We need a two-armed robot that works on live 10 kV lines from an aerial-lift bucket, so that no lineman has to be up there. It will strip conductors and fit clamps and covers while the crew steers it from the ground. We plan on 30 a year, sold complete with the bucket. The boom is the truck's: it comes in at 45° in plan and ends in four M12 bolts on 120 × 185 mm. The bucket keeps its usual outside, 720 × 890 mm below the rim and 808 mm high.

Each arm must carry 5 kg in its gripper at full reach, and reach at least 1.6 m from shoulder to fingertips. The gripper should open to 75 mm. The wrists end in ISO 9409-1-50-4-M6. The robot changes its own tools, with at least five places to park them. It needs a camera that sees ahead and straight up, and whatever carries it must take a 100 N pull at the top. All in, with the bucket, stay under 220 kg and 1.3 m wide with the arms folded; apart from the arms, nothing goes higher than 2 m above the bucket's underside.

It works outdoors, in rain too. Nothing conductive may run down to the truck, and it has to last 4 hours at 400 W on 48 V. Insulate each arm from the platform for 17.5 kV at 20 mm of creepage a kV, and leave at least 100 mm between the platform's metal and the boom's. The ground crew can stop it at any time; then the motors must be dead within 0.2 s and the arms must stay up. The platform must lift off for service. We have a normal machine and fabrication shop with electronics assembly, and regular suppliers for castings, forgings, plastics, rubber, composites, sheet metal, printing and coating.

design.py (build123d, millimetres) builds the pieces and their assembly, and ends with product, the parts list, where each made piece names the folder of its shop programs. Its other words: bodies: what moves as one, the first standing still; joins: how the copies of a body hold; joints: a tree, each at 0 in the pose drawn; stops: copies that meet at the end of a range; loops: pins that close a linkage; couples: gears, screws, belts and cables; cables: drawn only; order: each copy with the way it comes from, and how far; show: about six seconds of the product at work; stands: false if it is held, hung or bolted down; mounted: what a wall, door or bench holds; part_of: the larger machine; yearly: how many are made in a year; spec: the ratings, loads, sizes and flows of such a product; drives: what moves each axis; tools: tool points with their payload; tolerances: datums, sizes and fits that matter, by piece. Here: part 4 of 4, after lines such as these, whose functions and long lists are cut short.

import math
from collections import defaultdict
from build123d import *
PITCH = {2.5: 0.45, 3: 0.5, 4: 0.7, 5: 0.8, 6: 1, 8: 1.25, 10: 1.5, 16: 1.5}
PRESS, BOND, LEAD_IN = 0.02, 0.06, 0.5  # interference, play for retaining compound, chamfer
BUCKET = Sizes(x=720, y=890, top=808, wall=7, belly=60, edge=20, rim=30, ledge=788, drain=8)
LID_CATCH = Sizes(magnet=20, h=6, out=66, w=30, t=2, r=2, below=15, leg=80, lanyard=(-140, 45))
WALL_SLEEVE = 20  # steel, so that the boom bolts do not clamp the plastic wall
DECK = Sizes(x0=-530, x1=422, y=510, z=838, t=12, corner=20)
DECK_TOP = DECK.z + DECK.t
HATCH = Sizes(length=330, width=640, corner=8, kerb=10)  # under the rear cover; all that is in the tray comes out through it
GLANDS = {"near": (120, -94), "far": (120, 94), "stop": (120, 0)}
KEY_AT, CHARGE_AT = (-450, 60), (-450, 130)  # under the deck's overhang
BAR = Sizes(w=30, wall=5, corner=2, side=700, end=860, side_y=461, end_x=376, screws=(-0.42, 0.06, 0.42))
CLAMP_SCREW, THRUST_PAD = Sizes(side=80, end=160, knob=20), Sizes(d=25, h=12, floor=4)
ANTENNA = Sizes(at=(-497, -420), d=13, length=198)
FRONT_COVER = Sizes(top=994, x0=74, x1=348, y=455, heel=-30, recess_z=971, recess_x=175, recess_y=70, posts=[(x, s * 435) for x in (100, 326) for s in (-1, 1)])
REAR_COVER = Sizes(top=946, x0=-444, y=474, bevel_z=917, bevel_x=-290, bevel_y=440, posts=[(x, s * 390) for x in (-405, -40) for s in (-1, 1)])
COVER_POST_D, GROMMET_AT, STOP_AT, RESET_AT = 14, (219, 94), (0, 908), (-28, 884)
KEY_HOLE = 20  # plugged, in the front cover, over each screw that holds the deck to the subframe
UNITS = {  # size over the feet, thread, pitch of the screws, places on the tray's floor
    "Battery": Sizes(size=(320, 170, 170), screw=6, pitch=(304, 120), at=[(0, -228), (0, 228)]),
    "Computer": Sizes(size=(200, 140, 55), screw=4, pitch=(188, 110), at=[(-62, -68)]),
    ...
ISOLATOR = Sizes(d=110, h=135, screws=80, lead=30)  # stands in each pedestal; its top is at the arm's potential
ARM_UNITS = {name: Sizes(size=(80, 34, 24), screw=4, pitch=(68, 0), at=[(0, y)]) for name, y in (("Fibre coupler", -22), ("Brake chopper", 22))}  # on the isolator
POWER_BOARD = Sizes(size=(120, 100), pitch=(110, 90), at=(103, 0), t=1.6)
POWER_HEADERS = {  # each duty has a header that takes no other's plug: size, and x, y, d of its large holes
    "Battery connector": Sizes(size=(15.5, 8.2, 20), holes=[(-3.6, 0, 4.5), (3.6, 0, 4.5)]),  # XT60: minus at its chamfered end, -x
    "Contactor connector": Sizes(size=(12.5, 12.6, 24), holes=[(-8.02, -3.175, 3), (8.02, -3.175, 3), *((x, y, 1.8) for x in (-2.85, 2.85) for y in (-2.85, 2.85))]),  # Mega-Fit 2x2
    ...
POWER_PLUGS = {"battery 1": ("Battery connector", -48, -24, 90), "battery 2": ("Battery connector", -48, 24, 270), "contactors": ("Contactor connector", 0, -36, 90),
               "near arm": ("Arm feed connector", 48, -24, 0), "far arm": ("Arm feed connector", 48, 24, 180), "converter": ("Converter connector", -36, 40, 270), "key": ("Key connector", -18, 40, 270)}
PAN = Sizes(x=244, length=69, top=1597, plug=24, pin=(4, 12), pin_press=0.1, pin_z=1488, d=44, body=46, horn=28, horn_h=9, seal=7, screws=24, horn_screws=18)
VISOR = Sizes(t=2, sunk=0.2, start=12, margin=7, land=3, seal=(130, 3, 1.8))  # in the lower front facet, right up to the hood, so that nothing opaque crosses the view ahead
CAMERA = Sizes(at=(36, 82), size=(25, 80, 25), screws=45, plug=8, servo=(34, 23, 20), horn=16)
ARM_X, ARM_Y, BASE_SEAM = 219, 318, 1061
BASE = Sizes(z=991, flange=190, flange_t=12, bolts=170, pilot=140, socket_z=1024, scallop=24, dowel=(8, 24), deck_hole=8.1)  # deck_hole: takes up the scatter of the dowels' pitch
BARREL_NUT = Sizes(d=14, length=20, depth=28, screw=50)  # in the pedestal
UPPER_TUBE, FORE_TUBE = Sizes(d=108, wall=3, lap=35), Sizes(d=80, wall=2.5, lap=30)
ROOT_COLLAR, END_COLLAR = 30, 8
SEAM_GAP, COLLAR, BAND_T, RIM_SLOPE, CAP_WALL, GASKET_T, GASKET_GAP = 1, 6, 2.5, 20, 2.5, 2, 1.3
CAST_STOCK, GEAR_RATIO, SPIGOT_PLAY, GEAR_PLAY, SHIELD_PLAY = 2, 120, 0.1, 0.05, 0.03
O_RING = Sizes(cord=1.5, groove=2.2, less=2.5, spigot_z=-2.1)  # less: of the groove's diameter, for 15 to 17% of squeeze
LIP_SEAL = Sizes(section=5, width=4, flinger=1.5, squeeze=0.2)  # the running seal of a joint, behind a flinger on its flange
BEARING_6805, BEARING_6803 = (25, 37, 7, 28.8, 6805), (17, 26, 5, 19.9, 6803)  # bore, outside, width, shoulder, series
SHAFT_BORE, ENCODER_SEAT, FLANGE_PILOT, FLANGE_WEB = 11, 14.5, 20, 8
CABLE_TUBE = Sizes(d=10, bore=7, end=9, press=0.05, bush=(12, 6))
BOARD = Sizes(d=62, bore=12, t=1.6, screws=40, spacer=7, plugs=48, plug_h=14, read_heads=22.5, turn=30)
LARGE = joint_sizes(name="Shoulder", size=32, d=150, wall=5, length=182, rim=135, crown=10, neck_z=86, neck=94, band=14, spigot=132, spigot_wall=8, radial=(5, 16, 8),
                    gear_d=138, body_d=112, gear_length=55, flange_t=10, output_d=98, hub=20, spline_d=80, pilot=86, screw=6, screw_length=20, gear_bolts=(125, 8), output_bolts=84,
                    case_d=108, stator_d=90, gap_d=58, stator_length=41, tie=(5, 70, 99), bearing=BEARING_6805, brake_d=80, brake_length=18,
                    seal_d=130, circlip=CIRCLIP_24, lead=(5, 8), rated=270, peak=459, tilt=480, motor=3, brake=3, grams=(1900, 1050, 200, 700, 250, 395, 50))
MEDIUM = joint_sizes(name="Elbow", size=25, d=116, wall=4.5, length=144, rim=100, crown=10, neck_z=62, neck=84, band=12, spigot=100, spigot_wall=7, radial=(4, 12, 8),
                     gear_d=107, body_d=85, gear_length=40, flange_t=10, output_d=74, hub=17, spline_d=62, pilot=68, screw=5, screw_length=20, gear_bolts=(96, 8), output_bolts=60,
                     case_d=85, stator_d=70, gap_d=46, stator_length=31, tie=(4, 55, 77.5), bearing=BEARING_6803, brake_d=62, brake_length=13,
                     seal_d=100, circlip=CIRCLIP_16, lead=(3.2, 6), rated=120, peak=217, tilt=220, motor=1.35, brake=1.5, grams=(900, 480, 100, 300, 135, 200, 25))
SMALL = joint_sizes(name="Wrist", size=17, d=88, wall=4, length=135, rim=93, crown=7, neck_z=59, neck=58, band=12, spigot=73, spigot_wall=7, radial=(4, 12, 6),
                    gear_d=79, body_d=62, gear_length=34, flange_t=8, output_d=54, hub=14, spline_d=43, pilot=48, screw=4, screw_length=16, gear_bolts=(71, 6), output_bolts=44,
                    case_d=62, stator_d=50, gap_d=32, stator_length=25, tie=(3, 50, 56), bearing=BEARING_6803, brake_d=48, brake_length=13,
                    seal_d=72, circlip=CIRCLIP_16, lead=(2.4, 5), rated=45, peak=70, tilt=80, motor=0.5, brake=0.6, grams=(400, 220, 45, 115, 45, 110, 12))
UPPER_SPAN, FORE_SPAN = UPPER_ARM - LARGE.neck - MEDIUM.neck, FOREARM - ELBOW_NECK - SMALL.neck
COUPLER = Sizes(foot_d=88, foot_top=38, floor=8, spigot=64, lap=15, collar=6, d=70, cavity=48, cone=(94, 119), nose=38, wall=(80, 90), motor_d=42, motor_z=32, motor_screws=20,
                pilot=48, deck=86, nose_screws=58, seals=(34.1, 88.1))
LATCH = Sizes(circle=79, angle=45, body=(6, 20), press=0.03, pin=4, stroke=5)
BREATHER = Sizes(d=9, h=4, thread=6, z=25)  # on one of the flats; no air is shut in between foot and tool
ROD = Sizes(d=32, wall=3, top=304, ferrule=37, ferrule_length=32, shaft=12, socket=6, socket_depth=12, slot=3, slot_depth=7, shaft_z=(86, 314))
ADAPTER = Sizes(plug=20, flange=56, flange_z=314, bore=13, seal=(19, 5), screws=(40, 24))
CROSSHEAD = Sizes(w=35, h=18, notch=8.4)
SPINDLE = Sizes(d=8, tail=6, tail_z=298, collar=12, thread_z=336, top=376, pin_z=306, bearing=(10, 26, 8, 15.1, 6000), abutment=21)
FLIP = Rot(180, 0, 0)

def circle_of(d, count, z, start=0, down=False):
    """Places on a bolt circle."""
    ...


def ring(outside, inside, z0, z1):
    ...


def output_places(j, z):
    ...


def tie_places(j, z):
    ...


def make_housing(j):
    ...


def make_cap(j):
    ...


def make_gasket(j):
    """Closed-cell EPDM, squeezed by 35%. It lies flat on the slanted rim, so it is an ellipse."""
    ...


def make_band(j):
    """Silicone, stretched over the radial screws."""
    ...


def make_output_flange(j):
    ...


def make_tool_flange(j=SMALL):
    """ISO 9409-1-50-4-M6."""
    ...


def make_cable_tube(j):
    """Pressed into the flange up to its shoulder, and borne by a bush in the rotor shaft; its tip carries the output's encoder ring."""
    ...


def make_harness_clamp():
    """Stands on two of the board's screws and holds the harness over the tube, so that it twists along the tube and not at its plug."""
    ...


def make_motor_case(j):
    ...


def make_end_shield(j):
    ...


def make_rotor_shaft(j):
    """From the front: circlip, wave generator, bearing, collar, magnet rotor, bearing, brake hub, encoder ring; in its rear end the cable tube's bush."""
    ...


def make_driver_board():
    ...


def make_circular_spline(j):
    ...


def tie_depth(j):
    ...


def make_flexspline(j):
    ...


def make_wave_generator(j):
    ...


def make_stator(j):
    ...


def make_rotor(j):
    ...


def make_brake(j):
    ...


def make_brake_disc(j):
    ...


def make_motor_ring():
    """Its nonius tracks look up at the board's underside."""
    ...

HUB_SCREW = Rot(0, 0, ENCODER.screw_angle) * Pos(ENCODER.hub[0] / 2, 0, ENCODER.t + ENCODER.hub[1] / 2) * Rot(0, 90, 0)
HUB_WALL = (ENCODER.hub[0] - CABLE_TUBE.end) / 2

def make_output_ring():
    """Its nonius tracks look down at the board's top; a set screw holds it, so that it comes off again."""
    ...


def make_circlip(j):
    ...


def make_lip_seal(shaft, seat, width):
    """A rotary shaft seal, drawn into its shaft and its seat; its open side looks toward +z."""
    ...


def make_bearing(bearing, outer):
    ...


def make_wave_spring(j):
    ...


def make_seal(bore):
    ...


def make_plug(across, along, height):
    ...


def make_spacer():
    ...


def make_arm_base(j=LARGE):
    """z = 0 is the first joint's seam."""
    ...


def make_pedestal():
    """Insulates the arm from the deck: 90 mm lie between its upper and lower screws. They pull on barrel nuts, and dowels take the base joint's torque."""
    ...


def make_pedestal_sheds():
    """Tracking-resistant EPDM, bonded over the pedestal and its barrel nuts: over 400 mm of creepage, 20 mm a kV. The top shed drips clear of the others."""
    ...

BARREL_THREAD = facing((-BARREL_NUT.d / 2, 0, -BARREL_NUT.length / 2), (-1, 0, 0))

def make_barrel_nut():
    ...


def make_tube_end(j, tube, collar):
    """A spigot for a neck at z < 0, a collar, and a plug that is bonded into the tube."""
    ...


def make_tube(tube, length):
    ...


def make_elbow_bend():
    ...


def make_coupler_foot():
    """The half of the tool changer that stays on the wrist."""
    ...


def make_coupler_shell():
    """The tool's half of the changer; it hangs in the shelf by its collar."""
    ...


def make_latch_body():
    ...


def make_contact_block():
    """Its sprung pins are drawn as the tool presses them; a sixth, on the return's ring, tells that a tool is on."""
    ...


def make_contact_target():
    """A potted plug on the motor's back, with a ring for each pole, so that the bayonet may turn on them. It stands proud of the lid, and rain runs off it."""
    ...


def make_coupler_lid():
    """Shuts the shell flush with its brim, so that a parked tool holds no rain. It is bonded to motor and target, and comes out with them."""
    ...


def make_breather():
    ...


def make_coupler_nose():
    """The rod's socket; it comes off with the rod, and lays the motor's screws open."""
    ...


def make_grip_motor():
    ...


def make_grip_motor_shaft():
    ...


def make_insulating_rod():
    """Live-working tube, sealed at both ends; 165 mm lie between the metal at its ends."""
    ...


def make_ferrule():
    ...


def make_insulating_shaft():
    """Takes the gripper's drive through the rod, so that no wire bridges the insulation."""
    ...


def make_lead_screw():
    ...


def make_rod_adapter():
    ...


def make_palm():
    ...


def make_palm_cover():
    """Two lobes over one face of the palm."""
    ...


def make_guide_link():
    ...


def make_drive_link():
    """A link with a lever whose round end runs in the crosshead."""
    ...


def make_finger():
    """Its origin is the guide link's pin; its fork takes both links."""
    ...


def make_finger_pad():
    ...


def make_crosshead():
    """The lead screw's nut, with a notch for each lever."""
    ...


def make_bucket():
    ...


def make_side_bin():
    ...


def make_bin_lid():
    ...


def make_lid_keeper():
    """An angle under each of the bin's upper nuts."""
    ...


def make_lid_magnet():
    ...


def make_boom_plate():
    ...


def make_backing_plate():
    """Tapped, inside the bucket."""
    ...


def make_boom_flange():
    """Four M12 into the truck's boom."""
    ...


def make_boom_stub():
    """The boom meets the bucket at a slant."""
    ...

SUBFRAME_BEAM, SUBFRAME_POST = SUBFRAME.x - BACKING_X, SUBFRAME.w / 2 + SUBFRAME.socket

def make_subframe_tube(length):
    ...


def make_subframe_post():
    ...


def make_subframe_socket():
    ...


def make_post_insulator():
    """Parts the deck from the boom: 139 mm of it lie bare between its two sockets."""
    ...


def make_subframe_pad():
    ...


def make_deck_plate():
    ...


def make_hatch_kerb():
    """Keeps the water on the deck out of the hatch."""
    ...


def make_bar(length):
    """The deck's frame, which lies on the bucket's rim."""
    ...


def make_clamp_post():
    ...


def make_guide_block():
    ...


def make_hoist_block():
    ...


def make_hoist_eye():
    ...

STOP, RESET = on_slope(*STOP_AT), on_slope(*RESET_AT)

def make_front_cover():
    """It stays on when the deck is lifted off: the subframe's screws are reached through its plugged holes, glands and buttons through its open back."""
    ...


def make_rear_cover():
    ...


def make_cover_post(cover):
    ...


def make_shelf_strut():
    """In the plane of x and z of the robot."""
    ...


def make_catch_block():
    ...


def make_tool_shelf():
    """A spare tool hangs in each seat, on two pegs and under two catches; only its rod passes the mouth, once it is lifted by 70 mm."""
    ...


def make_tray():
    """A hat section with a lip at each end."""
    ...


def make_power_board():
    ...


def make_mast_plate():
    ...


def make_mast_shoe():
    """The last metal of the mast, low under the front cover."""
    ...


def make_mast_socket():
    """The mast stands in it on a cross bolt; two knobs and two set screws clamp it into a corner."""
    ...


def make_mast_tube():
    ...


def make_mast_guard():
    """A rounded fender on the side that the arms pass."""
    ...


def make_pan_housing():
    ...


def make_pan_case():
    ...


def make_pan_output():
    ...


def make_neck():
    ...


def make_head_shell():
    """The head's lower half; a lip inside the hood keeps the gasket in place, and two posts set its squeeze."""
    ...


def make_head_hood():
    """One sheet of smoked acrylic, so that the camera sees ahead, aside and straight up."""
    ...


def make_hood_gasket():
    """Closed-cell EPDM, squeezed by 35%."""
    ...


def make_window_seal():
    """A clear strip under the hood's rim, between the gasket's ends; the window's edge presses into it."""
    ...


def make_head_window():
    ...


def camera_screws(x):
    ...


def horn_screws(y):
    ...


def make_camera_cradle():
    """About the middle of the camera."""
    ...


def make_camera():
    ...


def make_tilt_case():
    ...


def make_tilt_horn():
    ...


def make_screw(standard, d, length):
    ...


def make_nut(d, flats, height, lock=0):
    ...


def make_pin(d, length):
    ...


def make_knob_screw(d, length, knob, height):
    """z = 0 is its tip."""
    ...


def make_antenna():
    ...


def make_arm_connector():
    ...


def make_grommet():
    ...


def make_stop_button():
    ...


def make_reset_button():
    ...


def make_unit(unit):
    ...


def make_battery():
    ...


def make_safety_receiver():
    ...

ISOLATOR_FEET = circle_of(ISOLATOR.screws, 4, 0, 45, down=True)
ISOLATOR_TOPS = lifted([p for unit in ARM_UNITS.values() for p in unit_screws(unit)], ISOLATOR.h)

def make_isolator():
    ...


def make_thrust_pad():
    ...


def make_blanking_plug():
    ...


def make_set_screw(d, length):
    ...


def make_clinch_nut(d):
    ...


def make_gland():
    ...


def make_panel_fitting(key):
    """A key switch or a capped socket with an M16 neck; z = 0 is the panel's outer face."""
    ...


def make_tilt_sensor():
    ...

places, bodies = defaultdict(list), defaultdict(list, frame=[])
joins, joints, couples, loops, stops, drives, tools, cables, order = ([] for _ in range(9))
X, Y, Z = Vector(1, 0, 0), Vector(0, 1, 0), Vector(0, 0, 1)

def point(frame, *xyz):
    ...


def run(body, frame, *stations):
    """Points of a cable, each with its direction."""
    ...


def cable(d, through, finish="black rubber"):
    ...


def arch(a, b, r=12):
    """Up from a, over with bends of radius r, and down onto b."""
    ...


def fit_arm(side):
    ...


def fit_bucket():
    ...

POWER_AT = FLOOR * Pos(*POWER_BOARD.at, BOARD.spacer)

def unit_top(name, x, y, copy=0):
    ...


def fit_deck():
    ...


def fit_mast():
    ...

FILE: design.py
# ---------------------------------------------------------------- wiring under the deck
def wire_deck():
    here, over, under = Pos(), DECK_TOP + 40, DECK.z - 35  # the heights of what passes over the kerb, and under the deck
    plug = {name: (POWER_AT * Pos(x, y, POWER_BOARD.t + POWER_HEADERS[header].size[2])).position for name, (header, x, y, _) in POWER_PLUGS.items()}

    def to_deck(start, hole, lane):
        """Forward out of the tray along a lane between the contactors, and up through the deck."""
        high, across = max(start.Z + 22, under), Vector(hole[0] - 50, hole[1] - lane).normalized()
        return run("frame", here, (start, Z), ((start.X + 24, lane, high), X), ((25, lane, (high + under) / 2), X), (Vector(*hole, under) - across * 28, across), ((*hole, DECK.z - 7), Z))

    def to_gland(start, gland, lane):
        return to_deck(start, gland, lane) + run("frame", here, ((*gland, DECK_TOP + 30), Z))

    def to_fitting(at):
        return run("frame", here, ((at[0] + 25, at[1], over + 5), -X), ((*at, DECK_TOP + 14), -Z))

    for k, (side, s) in enumerate((("near", -1), ("far", 1))):
        socket, pack, feed = unit_top("Battery", 20, -s * 85, k) - Z * 40, plug[f"battery {k + 1}"], plug[f"{side} arm"]
        cable(7, run("frame", here, (socket, (0, -s, 0)), (pack + Z * 40, -Z), (pack, -Z)), "red rubber")
        cable(4, run("frame", here, (unit_top("Battery", -145, -s * 60, k) - Z * 26, -X)) + to_fitting(CHARGE_AT))
        cable(6, to_deck(feed, (ARM_X, s * ARM_Y), feed.Y) + run("frame", here, ((ARM_X, s * ARM_Y, DECK_TOP), Z)), "red rubber")
        port, drop, z = unit_top("Computer", 75, 40 + 18 * s), (GROMMET_AT[0], s * GROMMET_AT[1]), BASE.socket_z
        cable(2.2, run("frame", here, *arch(unit_top("Safety receiver", -15, -40 + 8 * s), port - X * 10)), "orange rubber")
        cable(7, to_gland(port, GLANDS[side], port.Y + 4 * s) + run("frame", here, ((*drop, FRONT_COVER.top - 30), Z), ((*drop, z - 24), Z),
                                                                    ((drop[0], s * (GROMMET_AT[1] + 24), z), (0, s, 0)), ((ARM_X, s * (ARM_Y - LARGE.d / 2 - 66), z), (0, s, 0))))
        cable(5, run("frame", here, *arch(plug["contactors"] + X * 3 * s, unit_top("Contactor", -18, 0, k), 15)), "red rubber")
        cable(4, run("frame", here, *arch(unit_top("Safety receiver", 18, 20 * s), unit_top("Contactor", 0, -14 * s, k))))
    for d, a, b in ((5, unit_top("Contactor", 18, 0, 0), unit_top("Contactor", 18, 0, 1)), (4, plug["converter"], unit_top("Converter", 25, 0)), (4, unit_top("Converter", 0, 10), unit_top("Safety receiver", -15, 15)),
                    (4, unit_top("Converter", -20, 0), unit_top("Computer", -60, 50)), (4, unit_top("Radio", -20, 0), unit_top("Computer", -30, 50)),
                    (4, unit_top("Safety receiver", -24, -50), unit_top("Computer", 25, 50))):  # the last feeds the camera's drives
        cable(d, run("frame", here, *arch(a, b, 3 * d)))
    key = plug["key"]
    cable(4, run("frame", here, (key, Z), ((key.X, key.Y, over - 25), Z), ((key.X - 25, key.Y, over + 5), -X)) + to_fitting(KEY_AT))
    cable(5, to_gland(unit_top("Safety receiver", 15, -48), GLANDS["stop"], 12) + run("frame", here, ((200, 70, 900), X), ((300, 45, 880), (1, -0.6, 0))) + run("frame", STOP, ((0, 0, -32), Z)))
    cable(2, run("frame", STOP, ((0, 0, -32), -Z)) + run("frame", here, ((STOP * Pos(0, 0, -48)).position + (0, RESET_AT[0] / 2, -8), (0, -1, -0.5))) + run("frame", RESET, ((0, 0, -22), Z)))
    radio = unit_top("Radio", 25, 0)
    cable(3, run("frame", here, (radio, Z), ((radio.X, radio.Y, over - 25), Z), ((-290, 20, over), (-1, -2, 0)), ((-440, -380, over - 5), (-1, -1, 0)), ((*ANTENNA.at, DECK_TOP), -Z)))


order += fit_bucket() + fit_deck() + fit_arm("near") + fit_arm("far") + fit_mast()
wire_deck()


def copies(piece, shape):
    return [where * shape for where in places[piece]]


if __name__ == "__main__":
    assembly = Compound(children=[
        *copies("Shoulder housing", make_housing(LARGE)),  # Shoulder housing
        *copies("Shoulder cap", make_cap(LARGE)),  # Shoulder cap
        *copies("Shoulder cap gasket", make_gasket(LARGE)),  # Shoulder cap gasket
        *copies("Shoulder band", make_band(LARGE)),  # Shoulder band
        *copies("Shoulder output flange", make_output_flange(LARGE)),  # Shoulder output flange
        *copies("Shoulder cable tube", make_cable_tube(LARGE)),  # Shoulder cable tube
        *copies("Shoulder motor case", make_motor_case(LARGE)),  # Shoulder motor case
        *copies("Shoulder end shield", make_end_shield(LARGE)),  # Shoulder end shield
        *copies("Shoulder rotor shaft", make_rotor_shaft(LARGE)),  # Shoulder rotor shaft
        *copies("Shoulder circular spline", make_circular_spline(LARGE)),  # Shoulder circular spline
        *copies("Shoulder flexspline", make_flexspline(LARGE)),  # Shoulder flexspline
        *copies("Shoulder wave generator", make_wave_generator(LARGE)),  # Shoulder wave generator
        *copies("Shoulder stator", make_stator(LARGE)),  # Shoulder stator
        *copies("Shoulder rotor", make_rotor(LARGE)),  # Shoulder rotor
        *copies("Shoulder brake", make_brake(LARGE)),  # Shoulder brake
        *copies("Shoulder brake disc", make_brake_disc(LARGE)),  # Shoulder brake disc
        *copies("Shoulder wave spring", make_wave_spring(LARGE)),  # Shoulder wave spring
        *copies("Shoulder circlip", make_circlip(LARGE)),  # Shoulder circlip
        *copies("Shoulder seal", make_lip_seal(LARGE.seal_d, LARGE.seal_seat, LIP_SEAL.width)),  # Shoulder seal
        *copies("Shoulder spigot seal", make_seal(LARGE.spigot_seal_d)),  # Shoulder spigot seal
        *copies("Elbow housing", make_housing(MEDIUM)),  # Elbow housing
        *copies("Elbow cap", make_cap(MEDIUM)),  # Elbow cap
        *copies("Elbow cap gasket", make_gasket(MEDIUM)),  # Elbow cap gasket
        *copies("Elbow band", make_band(MEDIUM)),  # Elbow band
        *copies("Elbow output flange", make_output_flange(MEDIUM)),  # Elbow output flange
        *copies("Elbow cable tube", make_cable_tube(MEDIUM)),  # Elbow cable tube
        *copies("Elbow motor case", make_motor_case(MEDIUM)),  # Elbow motor case
        *copies("Elbow end shield", make_end_shield(MEDIUM)),  # Elbow end shield
        *copies("Elbow rotor shaft", make_rotor_shaft(MEDIUM)),  # Elbow rotor shaft
        *copies("Elbow circular spline", make_circular_spline(MEDIUM)),  # Elbow circular spline
        *copies("Elbow flexspline", make_flexspline(MEDIUM)),  # Elbow flexspline
        *copies("Elbow wave generator", make_wave_generator(MEDIUM)),  # Elbow wave generator
        *copies("Elbow stator", make_stator(MEDIUM)),  # Elbow stator
        *copies("Elbow rotor", make_rotor(MEDIUM)),  # Elbow rotor
        *copies("Elbow brake", make_brake(MEDIUM)),  # Elbow brake
        *copies("Elbow brake disc", make_brake_disc(MEDIUM)),  # Elbow brake disc
        *copies("Elbow wave spring", make_wave_spring(MEDIUM)),  # Elbow wave spring
        *copies("Elbow circlip", make_circlip(MEDIUM)),  # Elbow circlip
        *copies("Elbow seal", make_lip_seal(MEDIUM.seal_d, MEDIUM.seal_seat, LIP_SEAL.width)),  # Elbow seal
        *copies("Elbow spigot seal", make_seal(MEDIUM.spigot_seal_d)),  # Elbow spigot seal
        *copies("Wrist housing", make_housing(SMALL)),  # Wrist housing
        *copies("Wrist cap", make_cap(SMALL)),  # Wrist cap
        *copies("Wrist cap gasket", make_gasket(SMALL)),  # Wrist cap gasket
        *copies("Wrist band", make_band(SMALL)),  # Wrist band
        *copies("Wrist output flange", make_output_flange(SMALL)),  # Wrist output flange
        *copies("Wrist cable tube", make_cable_tube(SMALL)),  # Wrist cable tube
        *copies("Wrist motor case", make_motor_case(SMALL)),  # Wrist motor case
        *copies("Wrist end shield", make_end_shield(SMALL)),  # Wrist end shield
        *copies("Wrist rotor shaft", make_rotor_shaft(SMALL)),  # Wrist rotor shaft
        *copies("Wrist circular spline", make_circular_spline(SMALL)),  # Wrist circular spline
        *copies("Wrist flexspline", make_flexspline(SMALL)),  # Wrist flexspline
        *copies("Wrist wave generator", make_wave_generator(SMALL)),  # Wrist wave generator
        *copies("Wrist stator", make_stator(SMALL)),  # Wrist stator
        *copies("Wrist rotor", make_rotor(SMALL)),  # Wrist rotor
        *copies("Wrist brake", make_brake(SMALL)),  # Wrist brake
        *copies("Wrist brake disc", make_brake_disc(SMALL)),  # Wrist brake disc
        *copies("Wrist wave spring", make_wave_spring(SMALL)),  # Wrist wave spring
        *copies("Wrist circlip", make_circlip(SMALL)),  # Wrist circlip
        *copies("Wrist seal", make_lip_seal(SMALL.seal_d, SMALL.seal_seat, LIP_SEAL.width)),  # Wrist seal
        *copies("Wrist spigot seal", make_seal(SMALL.spigot_seal_d)),  # Wrist spigot seal
        *copies("Bearing 6805 inner ring", make_bearing(BEARING_6805, outer=False)),  # Bearing 6805 inner ring
        *copies("Bearing 6805 outer ring", make_bearing(BEARING_6805, outer=True)),  # Bearing 6805 outer ring
        *copies("Bearing 6803 inner ring", make_bearing(BEARING_6803, outer=False)),  # Bearing 6803 inner ring
        *copies("Bearing 6803 outer ring", make_bearing(BEARING_6803, outer=True)),  # Bearing 6803 outer ring
        *copies("Bearing 6000 inner ring", make_bearing(SPINDLE.bearing, outer=False)),  # Bearing 6000 inner ring
        *copies("Bearing 6000 outer ring", make_bearing(SPINDLE.bearing, outer=True)),  # Bearing 6000 outer ring
        *copies("Driver board", make_driver_board()),  # Driver board
        *copies("Tool driver board", make_driver_board()),  # Tool driver board
        *copies("Motor encoder ring", make_motor_ring()),  # Motor encoder ring
        *copies("Output encoder ring", make_output_ring()),  # Output encoder ring
        *copies("Bus connector", make_plug(7.4, 15.7, BOARD.plug_h)),  # Bus connector
        *copies("Tool connector", make_plug(7.4, 12.7, BOARD.plug_h)),  # Tool connector
        *copies("Motor connector", make_plug(7.4, 18.7, BOARD.plug_h)),  # Motor connector

        *copies("Harness clamp", make_harness_clamp()),  # Harness clamp
        *copies("Tube bush", ring(CABLE_TUBE.bush[0] + PRESS, CABLE_TUBE.d + 0.08, 0, CABLE_TUBE.bush[1])),  # Tube bush
        *copies("Spacer M3x7", make_spacer()),  # Spacer M3x7
        *copies("Tool flange", make_tool_flange()),  # Tool flange
        *copies("Arm base", make_arm_base()),  # Arm base
        *copies("Insulating pedestal", make_pedestal()),  # Insulating pedestal
        *copies("Pedestal sheds", make_pedestal_sheds()),  # Pedestal sheds
        *copies("Pedestal filling", ring(BASE.pilot - BOND, ISOLATOR.d + BOND, 0, ISOLATOR.h)),  # Pedestal filling
        *copies("Barrel nut M8", make_barrel_nut()),  # Barrel nut M8
        *copies("Isolating converter", make_isolator()),  # Isolating converter
        *copies("Fibre coupler", make_unit(ARM_UNITS["Fibre coupler"])),  # Fibre coupler
        *copies("Brake chopper", make_unit(ARM_UNITS["Brake chopper"])),  # Brake chopper
        *copies("Arm connector", make_arm_connector()),  # Arm connector
        *copies("Upper tube root", make_tube_end(LARGE, UPPER_TUBE, ROOT_COLLAR)),  # Upper tube root
        *copies("Upper tube end", make_tube_end(MEDIUM, UPPER_TUBE, END_COLLAR)),  # Upper tube end
        *copies("Upper tube", make_tube(UPPER_TUBE, UPPER_SPAN - ROOT_COLLAR - END_COLLAR)),  # Upper tube
        *copies("Elbow bend", make_elbow_bend()),  # Elbow bend
        *copies("Forearm tube end", make_tube_end(SMALL, FORE_TUBE, END_COLLAR)),  # Forearm tube end
        *copies("Forearm tube", make_tube(FORE_TUBE, FORE_SPAN - 2 * END_COLLAR)),  # Forearm tube
        *copies("Coupler foot", make_coupler_foot()),  # Coupler foot
        *copies("Coupler shell", make_coupler_shell()),  # Coupler shell
        *copies("Coupler nose", make_coupler_nose()),  # Coupler nose
        *copies("Coupler seal", make_seal(COUPLER.spigot - O_RING.less)),  # Coupler seal
        *copies("Nose seal", make_seal(COUPLER.pilot - O_RING.less)),  # Nose seal
        *copies("Coupler lid", make_coupler_lid()),  # Coupler lid
        *copies("Lid seal", make_seal(COUPLER.cavity - O_RING.less)),  # Lid seal
        *copies("Breather", make_breather()),  # Breather
        *copies("Latch body", make_latch_body()),  # Latch body
        *copies("Latch pin", make_pin(LATCH.pin, 3 * LATCH.stroke)),  # Latch pin
        *copies("Contact block", make_contact_block()),  # Contact block
        *copies("Contact target", make_contact_target()),  # Contact target
        *copies("Grip motor", make_grip_motor()),  # Grip motor
        *copies("Grip motor shaft", make_grip_motor_shaft()),  # Grip motor shaft
        *copies("Insulating rod", make_insulating_rod()),  # Insulating rod
        *copies("Ferrule", make_ferrule()),  # Ferrule
        *copies("Insulating shaft", make_insulating_shaft()),  # Insulating shaft
        *copies("Lead screw", make_lead_screw()),  # Lead screw
        *copies("Rod adapter", make_rod_adapter()),  # Rod adapter
        *copies("Spindle seal", make_lip_seal(SPINDLE.collar, *ADAPTER.seal)),  # Spindle seal
        *copies("Palm", make_palm()),  # Palm
        *copies("Palm cover", make_palm_cover()),  # Palm cover
        *copies("Crosshead", make_crosshead()),  # Crosshead
        *copies("Drive link", make_drive_link()),  # Drive link
        *copies("Guide link", make_guide_link()),  # Guide link
        *copies("Finger", make_finger()),  # Finger
        *copies("Finger pad", make_finger_pad()),  # Finger pad
        *copies("Bucket", make_bucket()),  # Bucket
        *copies("Side bin", make_side_bin()),  # Side bin
        *copies("Bin lid", make_bin_lid()),  # Bin lid
        *copies("Lid keeper", make_lid_keeper()),  # Lid keeper
        *copies("Lid magnet", make_lid_magnet()),  # Lid magnet
        *copies("Wall sleeve", ring(WALL_SLEEVE, 10.5, 0, BUCKET.wall)),  # Wall sleeve
        *copies("Subframe beam", make_subframe_tube(SUBFRAME_BEAM)),  # Subframe beam
        *copies("Subframe post", make_subframe_post()),  # Subframe post
        *copies("Post insulator", make_post_insulator()),  # Post insulator
        *copies("Subframe socket", make_subframe_socket()),  # Subframe socket
        *copies("Subframe pad", make_subframe_pad()),  # Subframe pad
        *copies("Boom plate", make_boom_plate()),  # Boom plate
        *copies("Backing plate", make_backing_plate()),  # Backing plate
        *copies("Boom stub", make_boom_stub()),  # Boom stub
        *copies("Boom flange", make_boom_flange()),  # Boom flange
        *copies("Deck plate", make_deck_plate()),  # Deck plate
        *copies("Hatch kerb", make_hatch_kerb()),  # Hatch kerb
        *copies("Cable gland M16", make_gland()),  # Cable gland M16
        *copies("Key switch", make_panel_fitting(key=True)),  # Key switch
        *copies("Charge socket", make_panel_fitting(key=False)),  # Charge socket
        *copies("Side bar", make_bar(BAR.side)),  # Side bar
        *copies("End bar", make_bar(BAR.end)),  # End bar
        *copies("Clamp post", make_clamp_post()),  # Clamp post
        *copies("Side clamp screw", make_knob_screw(10, CLAMP_SCREW.side, CLAMP_SCREW.knob, 16)),  # Side clamp screw
        *copies("End clamp screw", make_knob_screw(10, CLAMP_SCREW.end, CLAMP_SCREW.knob, 16)),  # End clamp screw
        *copies("Thrust pad", make_thrust_pad()),  # Thrust pad
        *copies("Guide block", make_guide_block()),  # Guide block
        *copies("Hoist block", make_hoist_block()),  # Hoist block
        *copies("Hoist eye", make_hoist_eye()),  # Hoist eye
        *copies("Antenna", make_antenna()),  # Antenna
        *copies("Front cover", make_front_cover()),  # Front cover
        *copies("Rear cover", make_rear_cover()),  # Rear cover
        *copies("Front cover post", make_cover_post(FRONT_COVER)),  # Front cover post
        *copies("Rear cover post", make_cover_post(REAR_COVER)),  # Rear cover post
        *copies("Grommet", make_grommet()),  # Grommet
        *copies("Blanking plug", make_blanking_plug()),  # Blanking plug
        *copies("Stop button", make_stop_button()),  # Stop button
        *copies("Stop button nut", make_nut(22, 27, 6)),  # Stop button nut
        *copies("Reset button", make_reset_button()),  # Reset button
        *copies("Reset button nut", make_nut(16, 19, 4)),  # Reset button nut
        *copies("Shelf strut", make_shelf_strut()),  # Shelf strut
        *copies("Tool shelf", make_tool_shelf()),  # Tool shelf
        *copies("Catch block", make_catch_block()),  # Catch block
        *copies("Catch body", make_latch_body()),  # Catch body
        *copies("Catch pin", make_pin(LATCH.pin, 3 * LATCH.stroke)),  # Catch pin
        *copies("Tray", make_tray()),  # Tray
        *copies("Battery", make_battery()),  # Battery
        *copies("Computer", make_unit(UNITS["Computer"])),  # Computer
        *copies("Converter", make_unit(UNITS["Converter"])),  # Converter
        *copies("Radio", make_unit(UNITS["Radio"])),  # Radio
        *copies("Contactor", make_unit(UNITS["Contactor"])),  # Contactor
        *copies("Safety receiver", make_safety_receiver()),  # Safety receiver
        *copies("Power board", make_power_board()),  # Power board
        *copies("Battery connector", make_plug(*POWER_HEADERS["Battery connector"].size)),  # Battery connector
        *copies("Contactor connector", make_plug(*POWER_HEADERS["Contactor connector"].size)),  # Contactor connector
        *copies("Arm feed connector", make_plug(*POWER_HEADERS["Arm feed connector"].size)),  # Arm feed connector
        *copies("Converter connector", make_plug(*POWER_HEADERS["Converter connector"].size)),  # Converter connector
        *copies("Key connector", make_plug(*POWER_HEADERS["Key connector"].size)),  # Key connector
        *copies("Mast plate", make_mast_plate()),  # Mast plate
        *copies("Mast shoe", make_mast_shoe()),  # Mast shoe
        *copies("Mast socket", make_mast_socket()),  # Mast socket
        *copies("Mast knob", make_knob_screw(8, 22, 18, 36)),  # Mast knob
        *copies("Mast tube", make_mast_tube()),  # Mast tube
        *copies("Mast guard", make_mast_guard()),  # Mast guard
        *copies("Inclination sensor", make_tilt_sensor()),  # Inclination sensor
        *copies("Pan housing", make_pan_housing()),  # Pan housing
        *copies("Pan actuator", make_pan_case()),  # Pan actuator
        *copies("Pan output", make_pan_output()),  # Pan output
        *copies("Pan seal", make_lip_seal(PAN.horn, PAN.d + 1, PAN.seal)),  # Pan seal
        *copies("Neck", make_neck()),  # Neck
        *copies("Head shell", make_head_shell()),  # Head shell
        *copies("Head hood", make_head_hood()),  # Head hood
        *copies("Hood gasket", make_hood_gasket()),  # Hood gasket
        *copies("Sealing washer", ring(8, 3, 0, 1)),  # Sealing washer
        *copies("Head window", make_head_window()),  # Head window
        *copies("Window seal", make_window_seal()),  # Window seal
        *copies("Tilt servo", make_tilt_case()),  # Tilt servo
        *copies("Tilt horn", make_tilt_horn()),  # Tilt horn
        *copies("Camera cradle", make_camera_cradle()),  # Camera cradle
        *copies("Stereo camera", make_camera()),  # Stereo camera
        *copies("Clinch nut M4", make_clinch_nut(4)),  # Clinch nut M4
        *copies("Clinch nut M6", make_clinch_nut(6)),  # Clinch nut M6
        *copies("Washer M8", ring(16, 8.4, 0, 1.6)),  # Washer M8
        *copies("Lock nut M8", make_nut(8, 13, 6.8, 2.4)),  # Lock nut M8
        *copies("Button screw M5x12", make_screw("ISO7380", 5, 12)),  # Button screw M5x12
        *copies("Cap screw M10x30", make_screw("ISO4762", 10, 30)),  # Cap screw M10x30
        *copies("Cap screw M2.5x6", make_screw("ISO4762", 2.5, 6)),  # Cap screw M2.5x6
        *copies("Cap screw M3x12", make_screw("ISO4762", 3, 12)),  # Cap screw M3x12
        *copies("Cap screw M3x20", make_screw("ISO4762", 3, 20)),  # Cap screw M3x20
        *copies("Cap screw M3x50", make_screw("ISO4762", 3, 50)),  # Cap screw M3x50
        *copies("Cap screw M3x6", make_screw("ISO4762", 3, 6)),  # Cap screw M3x6
        *copies("Cap screw M4x12", make_screw("ISO4762", 4, 12)),  # Cap screw M4x12
        *copies("Cap screw M4x16", make_screw("ISO4762", 4, 16)),  # Cap screw M4x16
        *copies("Cap screw M4x55", make_screw("ISO4762", 4, 55)),  # Cap screw M4x55
        *copies("Cap screw M5x20", make_screw("ISO4762", 5, 20)),  # Cap screw M5x20
        *copies("Cap screw M5x70", make_screw("ISO4762", 5, 70)),  # Cap screw M5x70
        *copies("Cap screw M6x12", make_screw("ISO4762", 6, 12)),  # Cap screw M6x12
        *copies("Cap screw M6x20", make_screw("ISO4762", 6, 20)),  # Cap screw M6x20
        *copies("Cap screw M8x20", make_screw("ISO4762", 8, 20)),  # Cap screw M8x20
        *copies("Cap screw M8x30", make_screw("ISO4762", 8, 30)),  # Cap screw M8x30
        *copies("Cap screw M8x50", make_screw("ISO4762", 8, 50)),  # Cap screw M8x50
        *copies("Cap screw M8x55", make_screw("ISO4762", 8, 55)),  # Cap screw M8x55
        *copies("Cap screw M8x100", make_screw("ISO4762", 8, 100)),  # Cap screw M8x100
        *copies("Countersunk screw M3x10", make_screw("ISO10642", 3, 10)),  # Countersunk screw M3x10
        *copies("Countersunk screw M4x12", make_screw("ISO10642", 4, 12)),  # Countersunk screw M4x12
        *copies("Countersunk screw M6x20", make_screw("ISO10642", 6, 20)),  # Countersunk screw M6x20
        *copies("Countersunk screw M5x16", make_screw("ISO10642", 5, 16)),  # Countersunk screw M5x16
        *copies("Countersunk screw M8x30", make_screw("ISO10642", 8, 30)),  # Countersunk screw M8x30
        *copies("Pin 2x12", make_pin(2, 12)),  # Pin 2x12
        *copies("Pin 4x8", make_pin(4, 8)),  # Pin 4x8
        *copies("Pin 4x10", make_pin(4, 10)),  # Pin 4x10
        *copies("Pin 5x16", make_pin(5, 16)),  # Pin 5x16
        *copies("Pin 5x24", make_pin(5, 24)),  # Pin 5x24
        *copies("Pin 5x36", make_pin(5, 36)),  # Pin 5x36
        *copies("Pin 6x12", make_pin(6, 12)),  # Pin 6x12
        *copies("Pin 8x24", make_pin(8, 24)),  # Pin 8x24
        *copies("Set screw M3x4", make_set_screw(3, 4)),  # Set screw M3x4
        *copies("Nylon set screw M8x8", make_set_screw(8, 8)),  # Nylon set screw M8x8
        *copies("Nylon screw M4x12", make_screw("ISO4762", 4, 12)),  # Nylon screw M4x12
        *copies("Nylon pin 4x12", make_pin(PAN.pin[0] + PAN.pin_press, PAN.pin[1])),  # Nylon pin 4x12
        *copies("Tapping screw 2.9x13", make_screw("TAPPING", 2.9, 13)),  # Tapping screw 2.9x13
        *copies("Tapping screw 2.9x32", make_screw("TAPPING", 2.9, 32)),  # Tapping screw 2.9x32
        *copies("Tapping screw 2.9x9.5", make_screw("TAPPING", 2.9, 9.5)),  # Tapping screw 2.9x9.5
    ])


# ================================================================ the product
GREY, HARD_GREY, ORANGE, RED, BRIGHT = "#5c5d60 paint", "#5c5d60 anodised", "#e6a23e paint", "#e8262a paint", "aluminium"
ALUMINIUM, STEEL, STAINLESS, LAMINATE = "aluminium 6061-T6", "structural steel S355", "stainless steel 304", "phenolic laminate"


def made(material, finish, *names, **more):
    return {name: {"folder": name.lower().replace(" ", "_"), "material": material, "finish": finish, **more} for name in names}


def bought(what, material, finish, grams, *threads):
    return {"bought": what, "material": material, "finish": finish, "grams": grams, "threads": [t for some in threads for t in some]}


def threads(frames, d, depth, male=False, pitch=None):
    return [{"male": male, "d": d, "pitch": pitch or PITCH[d], "from": point(p, 0, 0, 0), "to": point(p, 0, 0, -depth)} for p in frames]


def lip_seal(shaft, seat, width):
    return {"bought": f"rotary shaft lip seal {shaft} x {seat} x {width}, NBR, greased", "material": "rubber NBR", "finish": "black rubber"}


def joint_pieces(j):
    n, grams = j.name, iter(j.grams)
    gear = f"strain wave reducer size {j.size}, ratio {GEAR_RATIO}, high-torque hollow unit with crossed roller bearing for {j.tilt} N m of tilt"
    motor = f"frameless BLDC motor {j.stator_d} x {j.stator_length}, 48 V, {j.motor} N m, with a sleeved lead on its end face"
    brake = f"spring-applied brake 48 V, {j.brake} N m, closing within 40 ms on a 30 V clamp, with a cable notch in its flange"
    return {
        **made("aluminium A356", GREY, f"{n} housing"), **made("PA12", ORANGE, f"{n} cap"), **made("foam", "black rubber", f"{n} cap gasket"), **made("silicone", "#e6a23e plastic", f"{n} band"),
        **made(ALUMINIUM, BRIGHT, f"{n} output flange", f"{n} motor case", f"{n} end shield"), **made("steel C45", "steel", f"{n} rotor shaft"), **made(STAINLESS, "stainless steel", f"{n} cable tube"),
        f"{n} circular spline": bought(gear, "steel", "steel", next(grams), threads(tie_places(j, j.gear_z), j.tie[0], tie_depth(j))),
        f"{n} flexspline": bought(gear, "steel", "steel", next(grams), threads(output_places(j, COLLAR), j.screw, j.screw_length - FLANGE_WEB + 2)),
        f"{n} wave generator": bought(gear, "steel", "steel", next(grams)),
        f"{n} stator": bought(motor, "steel", "copper", next(grams)), f"{n} rotor": bought(motor, "steel", "blackened steel", next(grams)),
        f"{n} brake": bought(brake, "steel", "blackened steel", next(grams), threads(circle_of(BOARD.screws, 3, j.brake_z), 3, 6)), f"{n} brake disc": bought(brake, "steel", "steel", next(grams)),
        f"{n} wave spring": {"bought": f"wave washer for a {j.bearing[1]} mm bearing, 0.3 thick and 2 high when free", "material": "spring steel", "finish": "steel"},
        f"{n} circlip": {"bought": f"circlip DIN 471 {j.bearing[0] - 1} x {j.circlip[1]}", "material": "spring steel", "finish": "blackened steel"},
        f"{n} seal": lip_seal(j.seal_d, j.seal_seat, LIP_SEAL.width), f"{n} spigot seal": {"bought": f"ORING {j.spigot_seal_d}x{O_RING.cord}"},
    }


def joint_tolerances(j):
    """The shield's pilot always goes into the case, and keeps the two bearings in line."""
    return {f"{j.name} {piece}": {"general": "ISO 2768-mK", "features": [{"at": [-d / 2, 0, j.case_z - 1], "size": band}]}
            for piece, d, band in (("motor case", j.case_bore, "H7"), ("end shield", j.shield_pilot, "h7"))}


def standard_parts():
    """The machine screws of arms, tools, deck and boom bracket are set with medium thread lock; those through ASA and acrylic are not."""
    codes = {"Cap screw": "ISO4762", "Countersunk screw": "ISO10642", "Button screw": "ISO7380", "Tapping screw": "TAPPING", "Pin": "ISO2338", "Washer": "ISO7089", "Lock nut": "ISO7040",
             "Set screw": "ISO4026", "Clinch nut": "CLINCH", "Cable gland": "GLAND"}
    found = {name: {"bought": f"{codes[name.rpartition(' ')[0]]} {name.split()[-1]}"} for name in places if name.rpartition(" ")[0] in codes}
    return found | {name: {"bought": f"BEARING {name.split()[1]}"} for name in places if name.startswith("Bearing")}  # all 2RS


GRIP_MOTOR = "BLDC gear motor 42 mm, 48 V 40 W, planetary 18:1, with encoder, CAN driver, enable input and cross-pinned shaft"
PLUNGER = f"smooth spring plunger {LATCH.body[0]} x {LATCH.body[1]} with {LATCH.pin} mm pin, stroke {LATCH.stroke}, 4 to 8 N"
PAN_ACTUATOR, TILT_SERVO = "hollow-shaft servo actuator 44 mm, 12 V, 4 N m, with absolute encoder", "smart servo 12 V, 0.9 N m, with absolute encoder"

product = {
    "name": "Dual-arm live-line robot on a boom bucket",
    "yearly": 30,
    "pieces": {
        **joint_pieces(LARGE), **joint_pieces(MEDIUM), **joint_pieces(SMALL), **standard_parts(),
        **made("FR4", "green plastic", "Driver board", "Tool driver board", "Power board"),
        **made("aluminium A356", GREY, "Elbow bend"),
        **made(ALUMINIUM, GREY, "Arm base", "Upper tube root", "Upper tube end", "Upper tube", "Forearm tube end", "Forearm tube", "Coupler nose", "Rod adapter"),
        **made("aluminium 7075-T6", GREY, "Palm", "Drive link", "Guide link", "Finger"), **made(ALUMINIUM, HARD_GREY, "Coupler foot"), **made("aluminium 7075-T6", HARD_GREY, "Coupler shell"),
        **made(ALUMINIUM, BRIGHT, "Tool flange", "Deck plate", "Clamp post", "Shelf strut", "Tool shelf", "Catch block", "Coupler lid", "Rear cover post"),
        **made(ALUMINIUM, "#232325 paint", "Side bar", "End bar", "Guide block"),
        **made(ALUMINIUM, "#858688 paint", "Mast plate", "Mast shoe"), **made(LAMINATE, "#858688 paint", "Mast socket", "Mast tube"), **made(LAMINATE, GREY, "Neck"),
        **made("rubber EPDM", "#a2a3a5 plastic", "Pedestal sheds"), **made("rubber", "#a2a3a5 plastic", "Pedestal filling"),
        **made("aluminium 5052-H32", BRIGHT, "Tray"),
        **made(LAMINATE, RED, "Ferrule"), **made(LAMINATE, "#7a3b2e paint", "Post insulator", "Insulating pedestal"), **made("acetal (POM)", "white plastic", "Insulating shaft", "Front cover post"),
        **made("stainless steel 303", "stainless steel", "Lead screw", threads=threads([Pos(0, 0, SPINDLE.top)], SPINDLE.d, SPINDLE.top - SPINDLE.thread_z, male=True)),
        **made("phosphor bronze", "bronze", "Crosshead", threads=threads([Pos(0, 0, CROSSHEAD.h / 2)], SPINDLE.d, CROSSHEAD.h)),
        **made("rubber NBR", "black rubber", "Finger pad"),
        **made("PA12", ORANGE, "Palm cover", "Mast guard"), **made("PA12", "#858688 paint", "Pan housing", "Head shell"), **made("PA12", "black plastic", "Camera cradle", "Harness clamp"),
        **made("acrylic", "#6d6a68 plastic", "Head hood", "Head window"), **made("foam", "black rubber", "Hood gasket"),
        **made("HDPE", "#dd9f48 plastic", "Bucket", "Side bin", "Bin lid"), **made("ASA", "#a2a3a5 plastic", "Front cover", "Rear cover"),
        **made(STEEL, GREY, "Boom plate", "Boom stub", "Backing plate", "Subframe beam", "Subframe post", "Subframe socket", "Subframe pad"), **made("galvanised steel DX51D", "zinc steel", "Lid keeper"),
        **made(STEEL, "#c9c9c9 paint", "Boom flange"), **made(STAINLESS, "stainless steel", "Hoist block", "Hoist eye"),
        "Motor encoder ring": bought("axial nonius magnet ring 29 mm, 32 and 31 pole pairs, on a steel hub", "steel", "black plastic", 9),
        "Output encoder ring": bought("axial nonius magnet ring 29 mm, 32 and 31 pole pairs, on a set-screw hub", "steel", "black plastic", 12, threads([HUB_SCREW], 3, HUB_WALL)),
        "Tube bush": bought("polymer plain bearing 10 x 12 x 6", "acetal (POM)", "#d9c36a plastic", 0.3),
        "Bus connector": bought("Micro-Fit 3.0 header 2x4 with keyed plug, 8.5 A a pin", "PA6", "black plastic", 3),
        "Tool connector": bought("Micro-Fit 3.0 header 2x3 with keyed plug, 8.5 A a pin", "PA6", "black plastic", 2),
        "Motor connector": bought("Micro-Fit 3.0 header 2x5 with keyed plug, 8.5 A a pin", "PA6", "black plastic", 3),
        "Battery connector": bought("XT60 male header with keyed female plug, 30 A", "PA6", "yellow plastic", 7),
        "Contactor connector": bought("Mega-Fit header 2x2 with keyed plug, 23 A a pin", "PA6", "black plastic", 8),
        "Arm feed connector": bought("Mega-Fit header 2x1 with keyed plug, 23 A a pin", "PA6", "black plastic", 5),
        "Converter connector": bought("Mini-Fit header 2x1 with keyed plug, 9 A a pin", "PA6", "white plastic", 3),
        "Key connector": bought("Micro-Fit 3.0 header 2x1 with keyed plug, 8.5 A a pin", "PA6", "black plastic", 1),
        "Spacer M3x7": bought("hexagon spacer M3 x 7, male and female", "brass", "brass", 1, threads([Pos()], 3, 5, male=True), threads([Pos(0, 0, BOARD.spacer)], 3, 5.5)),
        "Arm connector": bought("M16 panel socket with plug for four plastic fibres, all-dielectric, IP67", "PA6", "#3a3a3c paint", 30, threads([Pos()], 16, 10, male=True)),
        "Isolating converter": bought("isolating DC converter 48 V to 48 V, 12 A limit, soft start, 20 kV working, cast in epoxy", "epoxy", "#7a3b2e plastic", 2200, threads(ISOLATOR_FEET, 5, 10), threads(ISOLATOR_TOPS, 4, 9)),
        "Fibre coupler": bought("fibre coupler 48 V 2 W, for CAN and a two-channel safety relay 48 V 3 A", "PA6", "#27415f plastic", 90),
        "Brake chopper": bought("brake chopper 48 V, opens at 56 V, 300 W for 5 s, 8800 uF", "aluminium", "aluminium", 140),
        "Barrel nut M8": bought(f"barrel nut M8, {BARREL_NUT.d} x {BARREL_NUT.length}", "steel", "zinc steel", 18, threads([BARREL_THREAD], 8, BARREL_NUT.d)),
        "Insulating rod": bought(f"glass-epoxy tube for live working, IEC 61235, {ROD.d} x {ROD.d - 2 * ROD.wall}, {ROD.top - COUPLER.wall[1]} long", "glass epoxy", "#e8262a plastic", 115),
        "Spindle seal": lip_seal(SPINDLE.collar, *ADAPTER.seal), "Pan seal": lip_seal(PAN.horn, PAN.d + 1, PAN.seal),
        "Coupler seal": {"bought": f"ORING {COUPLER.spigot - O_RING.less}x{O_RING.cord}"}, "Nose seal": {"bought": f"ORING {COUPLER.pilot - O_RING.less}x{O_RING.cord}"},
        "Lid seal": {"bought": f"ORING {COUPLER.cavity - O_RING.less}x{O_RING.cord}"},
        "Breather": bought("membrane vent M5, IP67", "PA6", "#3a3a3c plastic", 0.5, threads([Pos()], 5, BREATHER.thread, male=True)),
        "Latch body": bought(PLUNGER, "stainless steel", "stainless steel", 3), "Latch pin": bought(PLUNGER, "stainless steel", "stainless steel", 1.5),
        "Catch body": bought(PLUNGER, "stainless steel", "stainless steel", 3), "Catch pin": bought(PLUNGER, "stainless steel", "stainless steel", 1.5),
        "Contact block": bought("spring-pin contact block, six pins, 48 V 5 A a pin, stroke 1.4, pressed by 0.8", "PA6", "black plastic", 6),
        "Contact target": bought("gold-plated ring contact target 30 mm, five poles, 48 V 5 A, potted, with solder pins", "epoxy", "brass", 11),
        "Thrust pad": bought(f"swivel thrust pad {THRUST_PAD.d} mm with M10 thread", "stainless steel", "stainless steel", 20, threads([Pos(0, 0, THRUST_PAD.h)], 10, THRUST_PAD.h - THRUST_PAD.floor)),
        "Blanking plug": bought(f"blanking grommet for a {KEY_HOLE} mm hole", "rubber EPDM", "#a2a3a5 plastic", 3),
        "Sealing washer": bought("sealing washer 3 x 8 x 1", "rubber EPDM", "black rubber", 0.1),
        "Grip motor": bought(GRIP_MOTOR, "steel", "blackened steel", 230, threads(circle_of(COUPLER.motor_screws, 4, COUPLER.wall[0]), 3, 8)),
        "Grip motor shaft": bought(GRIP_MOTOR, "steel", "steel", 10),
        "Side clamp screw": bought(f"clamp screw M10 x {CLAMP_SCREW.side} with knob", "stainless steel", "stainless steel", 75, threads([FLIP], 10, CLAMP_SCREW.side, male=True)),
        "End clamp screw": bought(f"clamp screw M10 x {CLAMP_SCREW.end} with knob", "stainless steel", "stainless steel", 120, threads([FLIP], 10, CLAMP_SCREW.end, male=True)),
        "Mast knob": bought("all-plastic grip screw M8 x 22", "PA6-GF30", "black plastic", 12, threads([FLIP], 8, 22, male=True)),
        "Nylon set screw M8x8": bought("glass-filled nylon set screw M8 x 8", "PA6-GF30", "black plastic", 0.5, threads([Pos()], 8, 8, male=True)),
        "Nylon screw M4x12": bought("glass-filled nylon cap screw M4 x 12", "PA6-GF30", "black plastic", 0.4, threads([Pos()], 4, 12, male=True)),
        "Nylon pin 4x12": bought("nylon drive pin 4 x 12", "PA6", "#858688 plastic", 0.2),
        "Antenna": bought("whip antenna 2.4 GHz with M8 stud", "ABS", "#333335 plastic", 45, threads([Pos(0, 0, DECK.t)], 8, DECK.t, male=True)),
        "Wall sleeve": bought(f"spacer sleeve {WALL_SLEEVE} x 10.5 x {BUCKET.wall}", "steel", "zinc steel", 12),
        "Lid magnet": bought(f"ferrite pot magnet {LID_CATCH.magnet} x {LID_CATCH.h} with screw hole, 27 N", "steel", "zinc steel", 9),
        "Hatch kerb": bought(f"self-adhesive EPDM strip {HATCH.kerb} x {HATCH.kerb}", "rubber EPDM", "black rubber", 120),
        "Window seal": bought(f"clear self-adhesive polyurethane rubber strip {VISOR.seal[1]} x {VISOR.seal[2]}, 20 Shore A", "rubber", "clear", 0.8),
        "Key switch": bought("key switch M16, 48 V 5 A, IP65", "brass", "chrome", 40, threads([Pos()], 16, DECK.t, male=True)),
        "Charge socket": bought("M16 panel socket with cap, four poles, 58 V 10 A, IP67", "brass", "chrome", 35, threads([Pos()], 16, DECK.t, male=True)),
        "Grommet": bought("grommet for a 16 mm hole", "rubber EPDM", "black rubber", 2),
        "Stop button": bought("emergency stop button 22 mm, two break contacts, 48 V 2 A", "PA6", "#2a2a2c plastic", 50, threads([Pos()], 22, 14, male=True, pitch=1)),
        "Stop button nut": bought("ring nut M22 x 1", "PA6", "black plastic", 4, threads([FLIP], 22, 6, pitch=1)),
        "Reset button": bought("push button 16 mm, one make contact, IP67", "PA6", "black plastic", 10, threads([Pos()], 16, 10, male=True, pitch=1)),
        "Reset button nut": bought("ring nut M16 x 1", "PA6", "black plastic", 2, threads([FLIP], 16, 4, pitch=1)),
        "Battery": bought("LiFePO4 battery pack 48 V 20 Ah in an ABS case, with lifting strap, socket, fused charge port, protection board and thermistor", "ABS", "#27415f plastic", 9500),
        "Computer": bought("fanless computer 12 V 40 W with a GMSL2 camera input, two fibre CAN ports and a separate 12 V feed for two servo drives, 1000 uF at most with them", "aluminium", "#2c2c2e paint", 1500), "Converter": bought("DC converter 48 V to 12 V, 120 W", "aluminium", "aluminium", 380),
        "Radio": bought("radio link 12 V 8 W with outside antenna", "aluminium", "aluminium", 220), "Contactor": bought("DC contactor 100 A, coil 12 V 4 W with suppressor, mirror contact", "PA6", "black plastic", 350),
        "Safety receiver": bought("radio emergency stop receiver 12 V 3 W, PL e, two channels, with stop button input, contactor monitoring, reset, fibre outputs and a 12 V 5 A relay that opens with them", "ABS", "#d9b820 plastic", 380),
        "Inclination sensor": bought("inclination sensor 12 V, CAN, IP67, potted in a plastic case", "PBT-GF30", "#98999b plastic", 70),
        "Pan actuator": bought(PAN_ACTUATOR, "aluminium", "blackened steel", 190, threads(circle_of(PAN.screws, 4, 0, 45, down=True), 3, 10)),
        "Pan output": bought(PAN_ACTUATOR, "aluminium", "steel", 30, threads(circle_of(PAN.horn_screws, 3, PAN.body + PAN.horn_h), 3, 10)),
        "Tilt servo": bought(TILT_SERVO, "PA6", "black plastic", 20), "Tilt horn": bought(TILT_SERVO, "aluminium", "aluminium", 3, threads(horn_screws(-1), 2.5, 5.5)),
        "Stereo camera": bought("stereo depth camera, GMSL2 on one coax with MMCX plug, 12 V 3 W", "aluminium", "#2c2c2e paint", 70, threads(camera_screws(-CAMERA.size[0] / 2), 3, 6)),
    },
    "bodies": bodies, "joins": joins, "joints": joints, "couples": couples, "loops": loops, "stops": stops, "drives": drives, "tools": tools,
    # Rails. 48 V, 30 A from each battery, through its fuse on the power board. The charge socket has a pair of cores to each battery's own fused port.
    #   Keyed 48 V, 5 A: through a fuse and the key switch to the converter.
    #   Switched 48 V: through both contactors in series; a 15 A fuse and a 6 mm lead to the isolating converter in each pedestal.
    # An arm's 48 V, 12 A at most, floats with the arm: from its isolating converter, past the brake chopper, which takes what a sinking arm feeds back, and through the fibre coupler.
    #   Only fibres (CAN both ways, two stop channels) run from the deck to the arm's connector, so that no conductor bridges a pedestal.
    #   The 4 mm harness (seven ETFE cores of 20 AWG, unjacketed: two for each pole, a CAN pair, ENABLE) runs from driver board to driver board.
    #   Tool 48 V: the last board switches it on only while the sixth pin finds a tool and the bayonet is locked, holds it to 2 A and fuses it at 3 A. Six cores run to the contact block; ENABLE is a 3 mA copy, and CAN has fusible resistors.
    #   The contact target on the grip motor's terminals takes 48 V, CAN and ENABLE from that block.
    #   Each board drives its motor (red lead, two cores and pins a phase; 7.6 A rated and 12.5 A for a second in the largest) and its brake (blue lead, 0.2 A), and reads one encoder ring on each face.
    # Stop: the safety receiver opens on the ground crew's stop, on a lost link, or on the stop button's two contacts, and stays open until the reset button or the crew's reset is pressed. It drops both contactors, cuts the 12 V of pan actuator and tilt servo, and darkens the stop fibres.
    #   The fibre coupler's relay then takes 48 V off ENABLE, which alone feeds the brake coils and the gate drivers: the brakes close within 40 ms and the torque ends after 120 ms, whatever the controllers or the bus do.
    #   Meanwhile each board stops its joint and holds it, on the charge of the brake chopper's capacitor.
    # 12 V, 10 A: the converter, ahead of the contactors; it feeds the safety receiver with the contactors' coils, and the computer, and through that radio, inclination sensor and camera.
    #   Pan actuator and tilt servo have a separate feed in the computer, which takes its 12 V through the safety receiver's relay.
    "cables": cables,
    "order": order,
    "tolerances": {**joint_tolerances(LARGE), **joint_tolerances(MEDIUM), **joint_tolerances(SMALL)},
    "show": [
        {"move": {"near shoulder": -5.2, "near elbow": 3.4, "near wrist 1": -1.8, "head pan": -25, "camera tilt": 40, "far grip": -400}, "seconds": 0.5},
        {"move": {"near shoulder": -6.4, "near elbow": -11, "near wrist 1": -17.4, "far base": 15, "far grip": -850}, "seconds": 0.6},
        {"move": {"near base": -25, "near shoulder": -20, "near elbow": -30, "near wrist 1": -50, "near wrist 2": 90, "near grip": -850, "far base": 25, "far shoulder": -25, "far elbow": -10, "far wrist 1": -35, "far wrist 3": -60}, "seconds": 1.1},
        {"move": {"near base": -10, "near shoulder": -42, "near elbow": -34, "near wrist 1": -76, "near wrist 2": 180, "near wrist 3": 45, "far base": 8, "far shoulder": -5, "far elbow": 0, "far wrist 1": -5, "far wrist 3": -85, "head pan": 0, "camera tilt": -45}, "seconds": 1.1},
        {"move": {"near shoulder": -46, "near elbow": -44, "near wrist 1": -90, "far shoulder": 4, "far elbow": 10, "far wrist 1": 14}, "seconds": 0.6},
        {"move": {"near grip": 3150, "far grip": 3150}, "seconds": 2.2},
        {"move": {"far wrist 2": -15, "near wrist 2": 165}, "seconds": 0.5},
    ],
    "stands": False, "mounted": ["Boom flange-1"], "part_of": "insulated aerial lift",
    "spec": {"grams": 213000, "volts": 48, "watts": 400, "run_hours": 4, "use": "outdoor"},
}
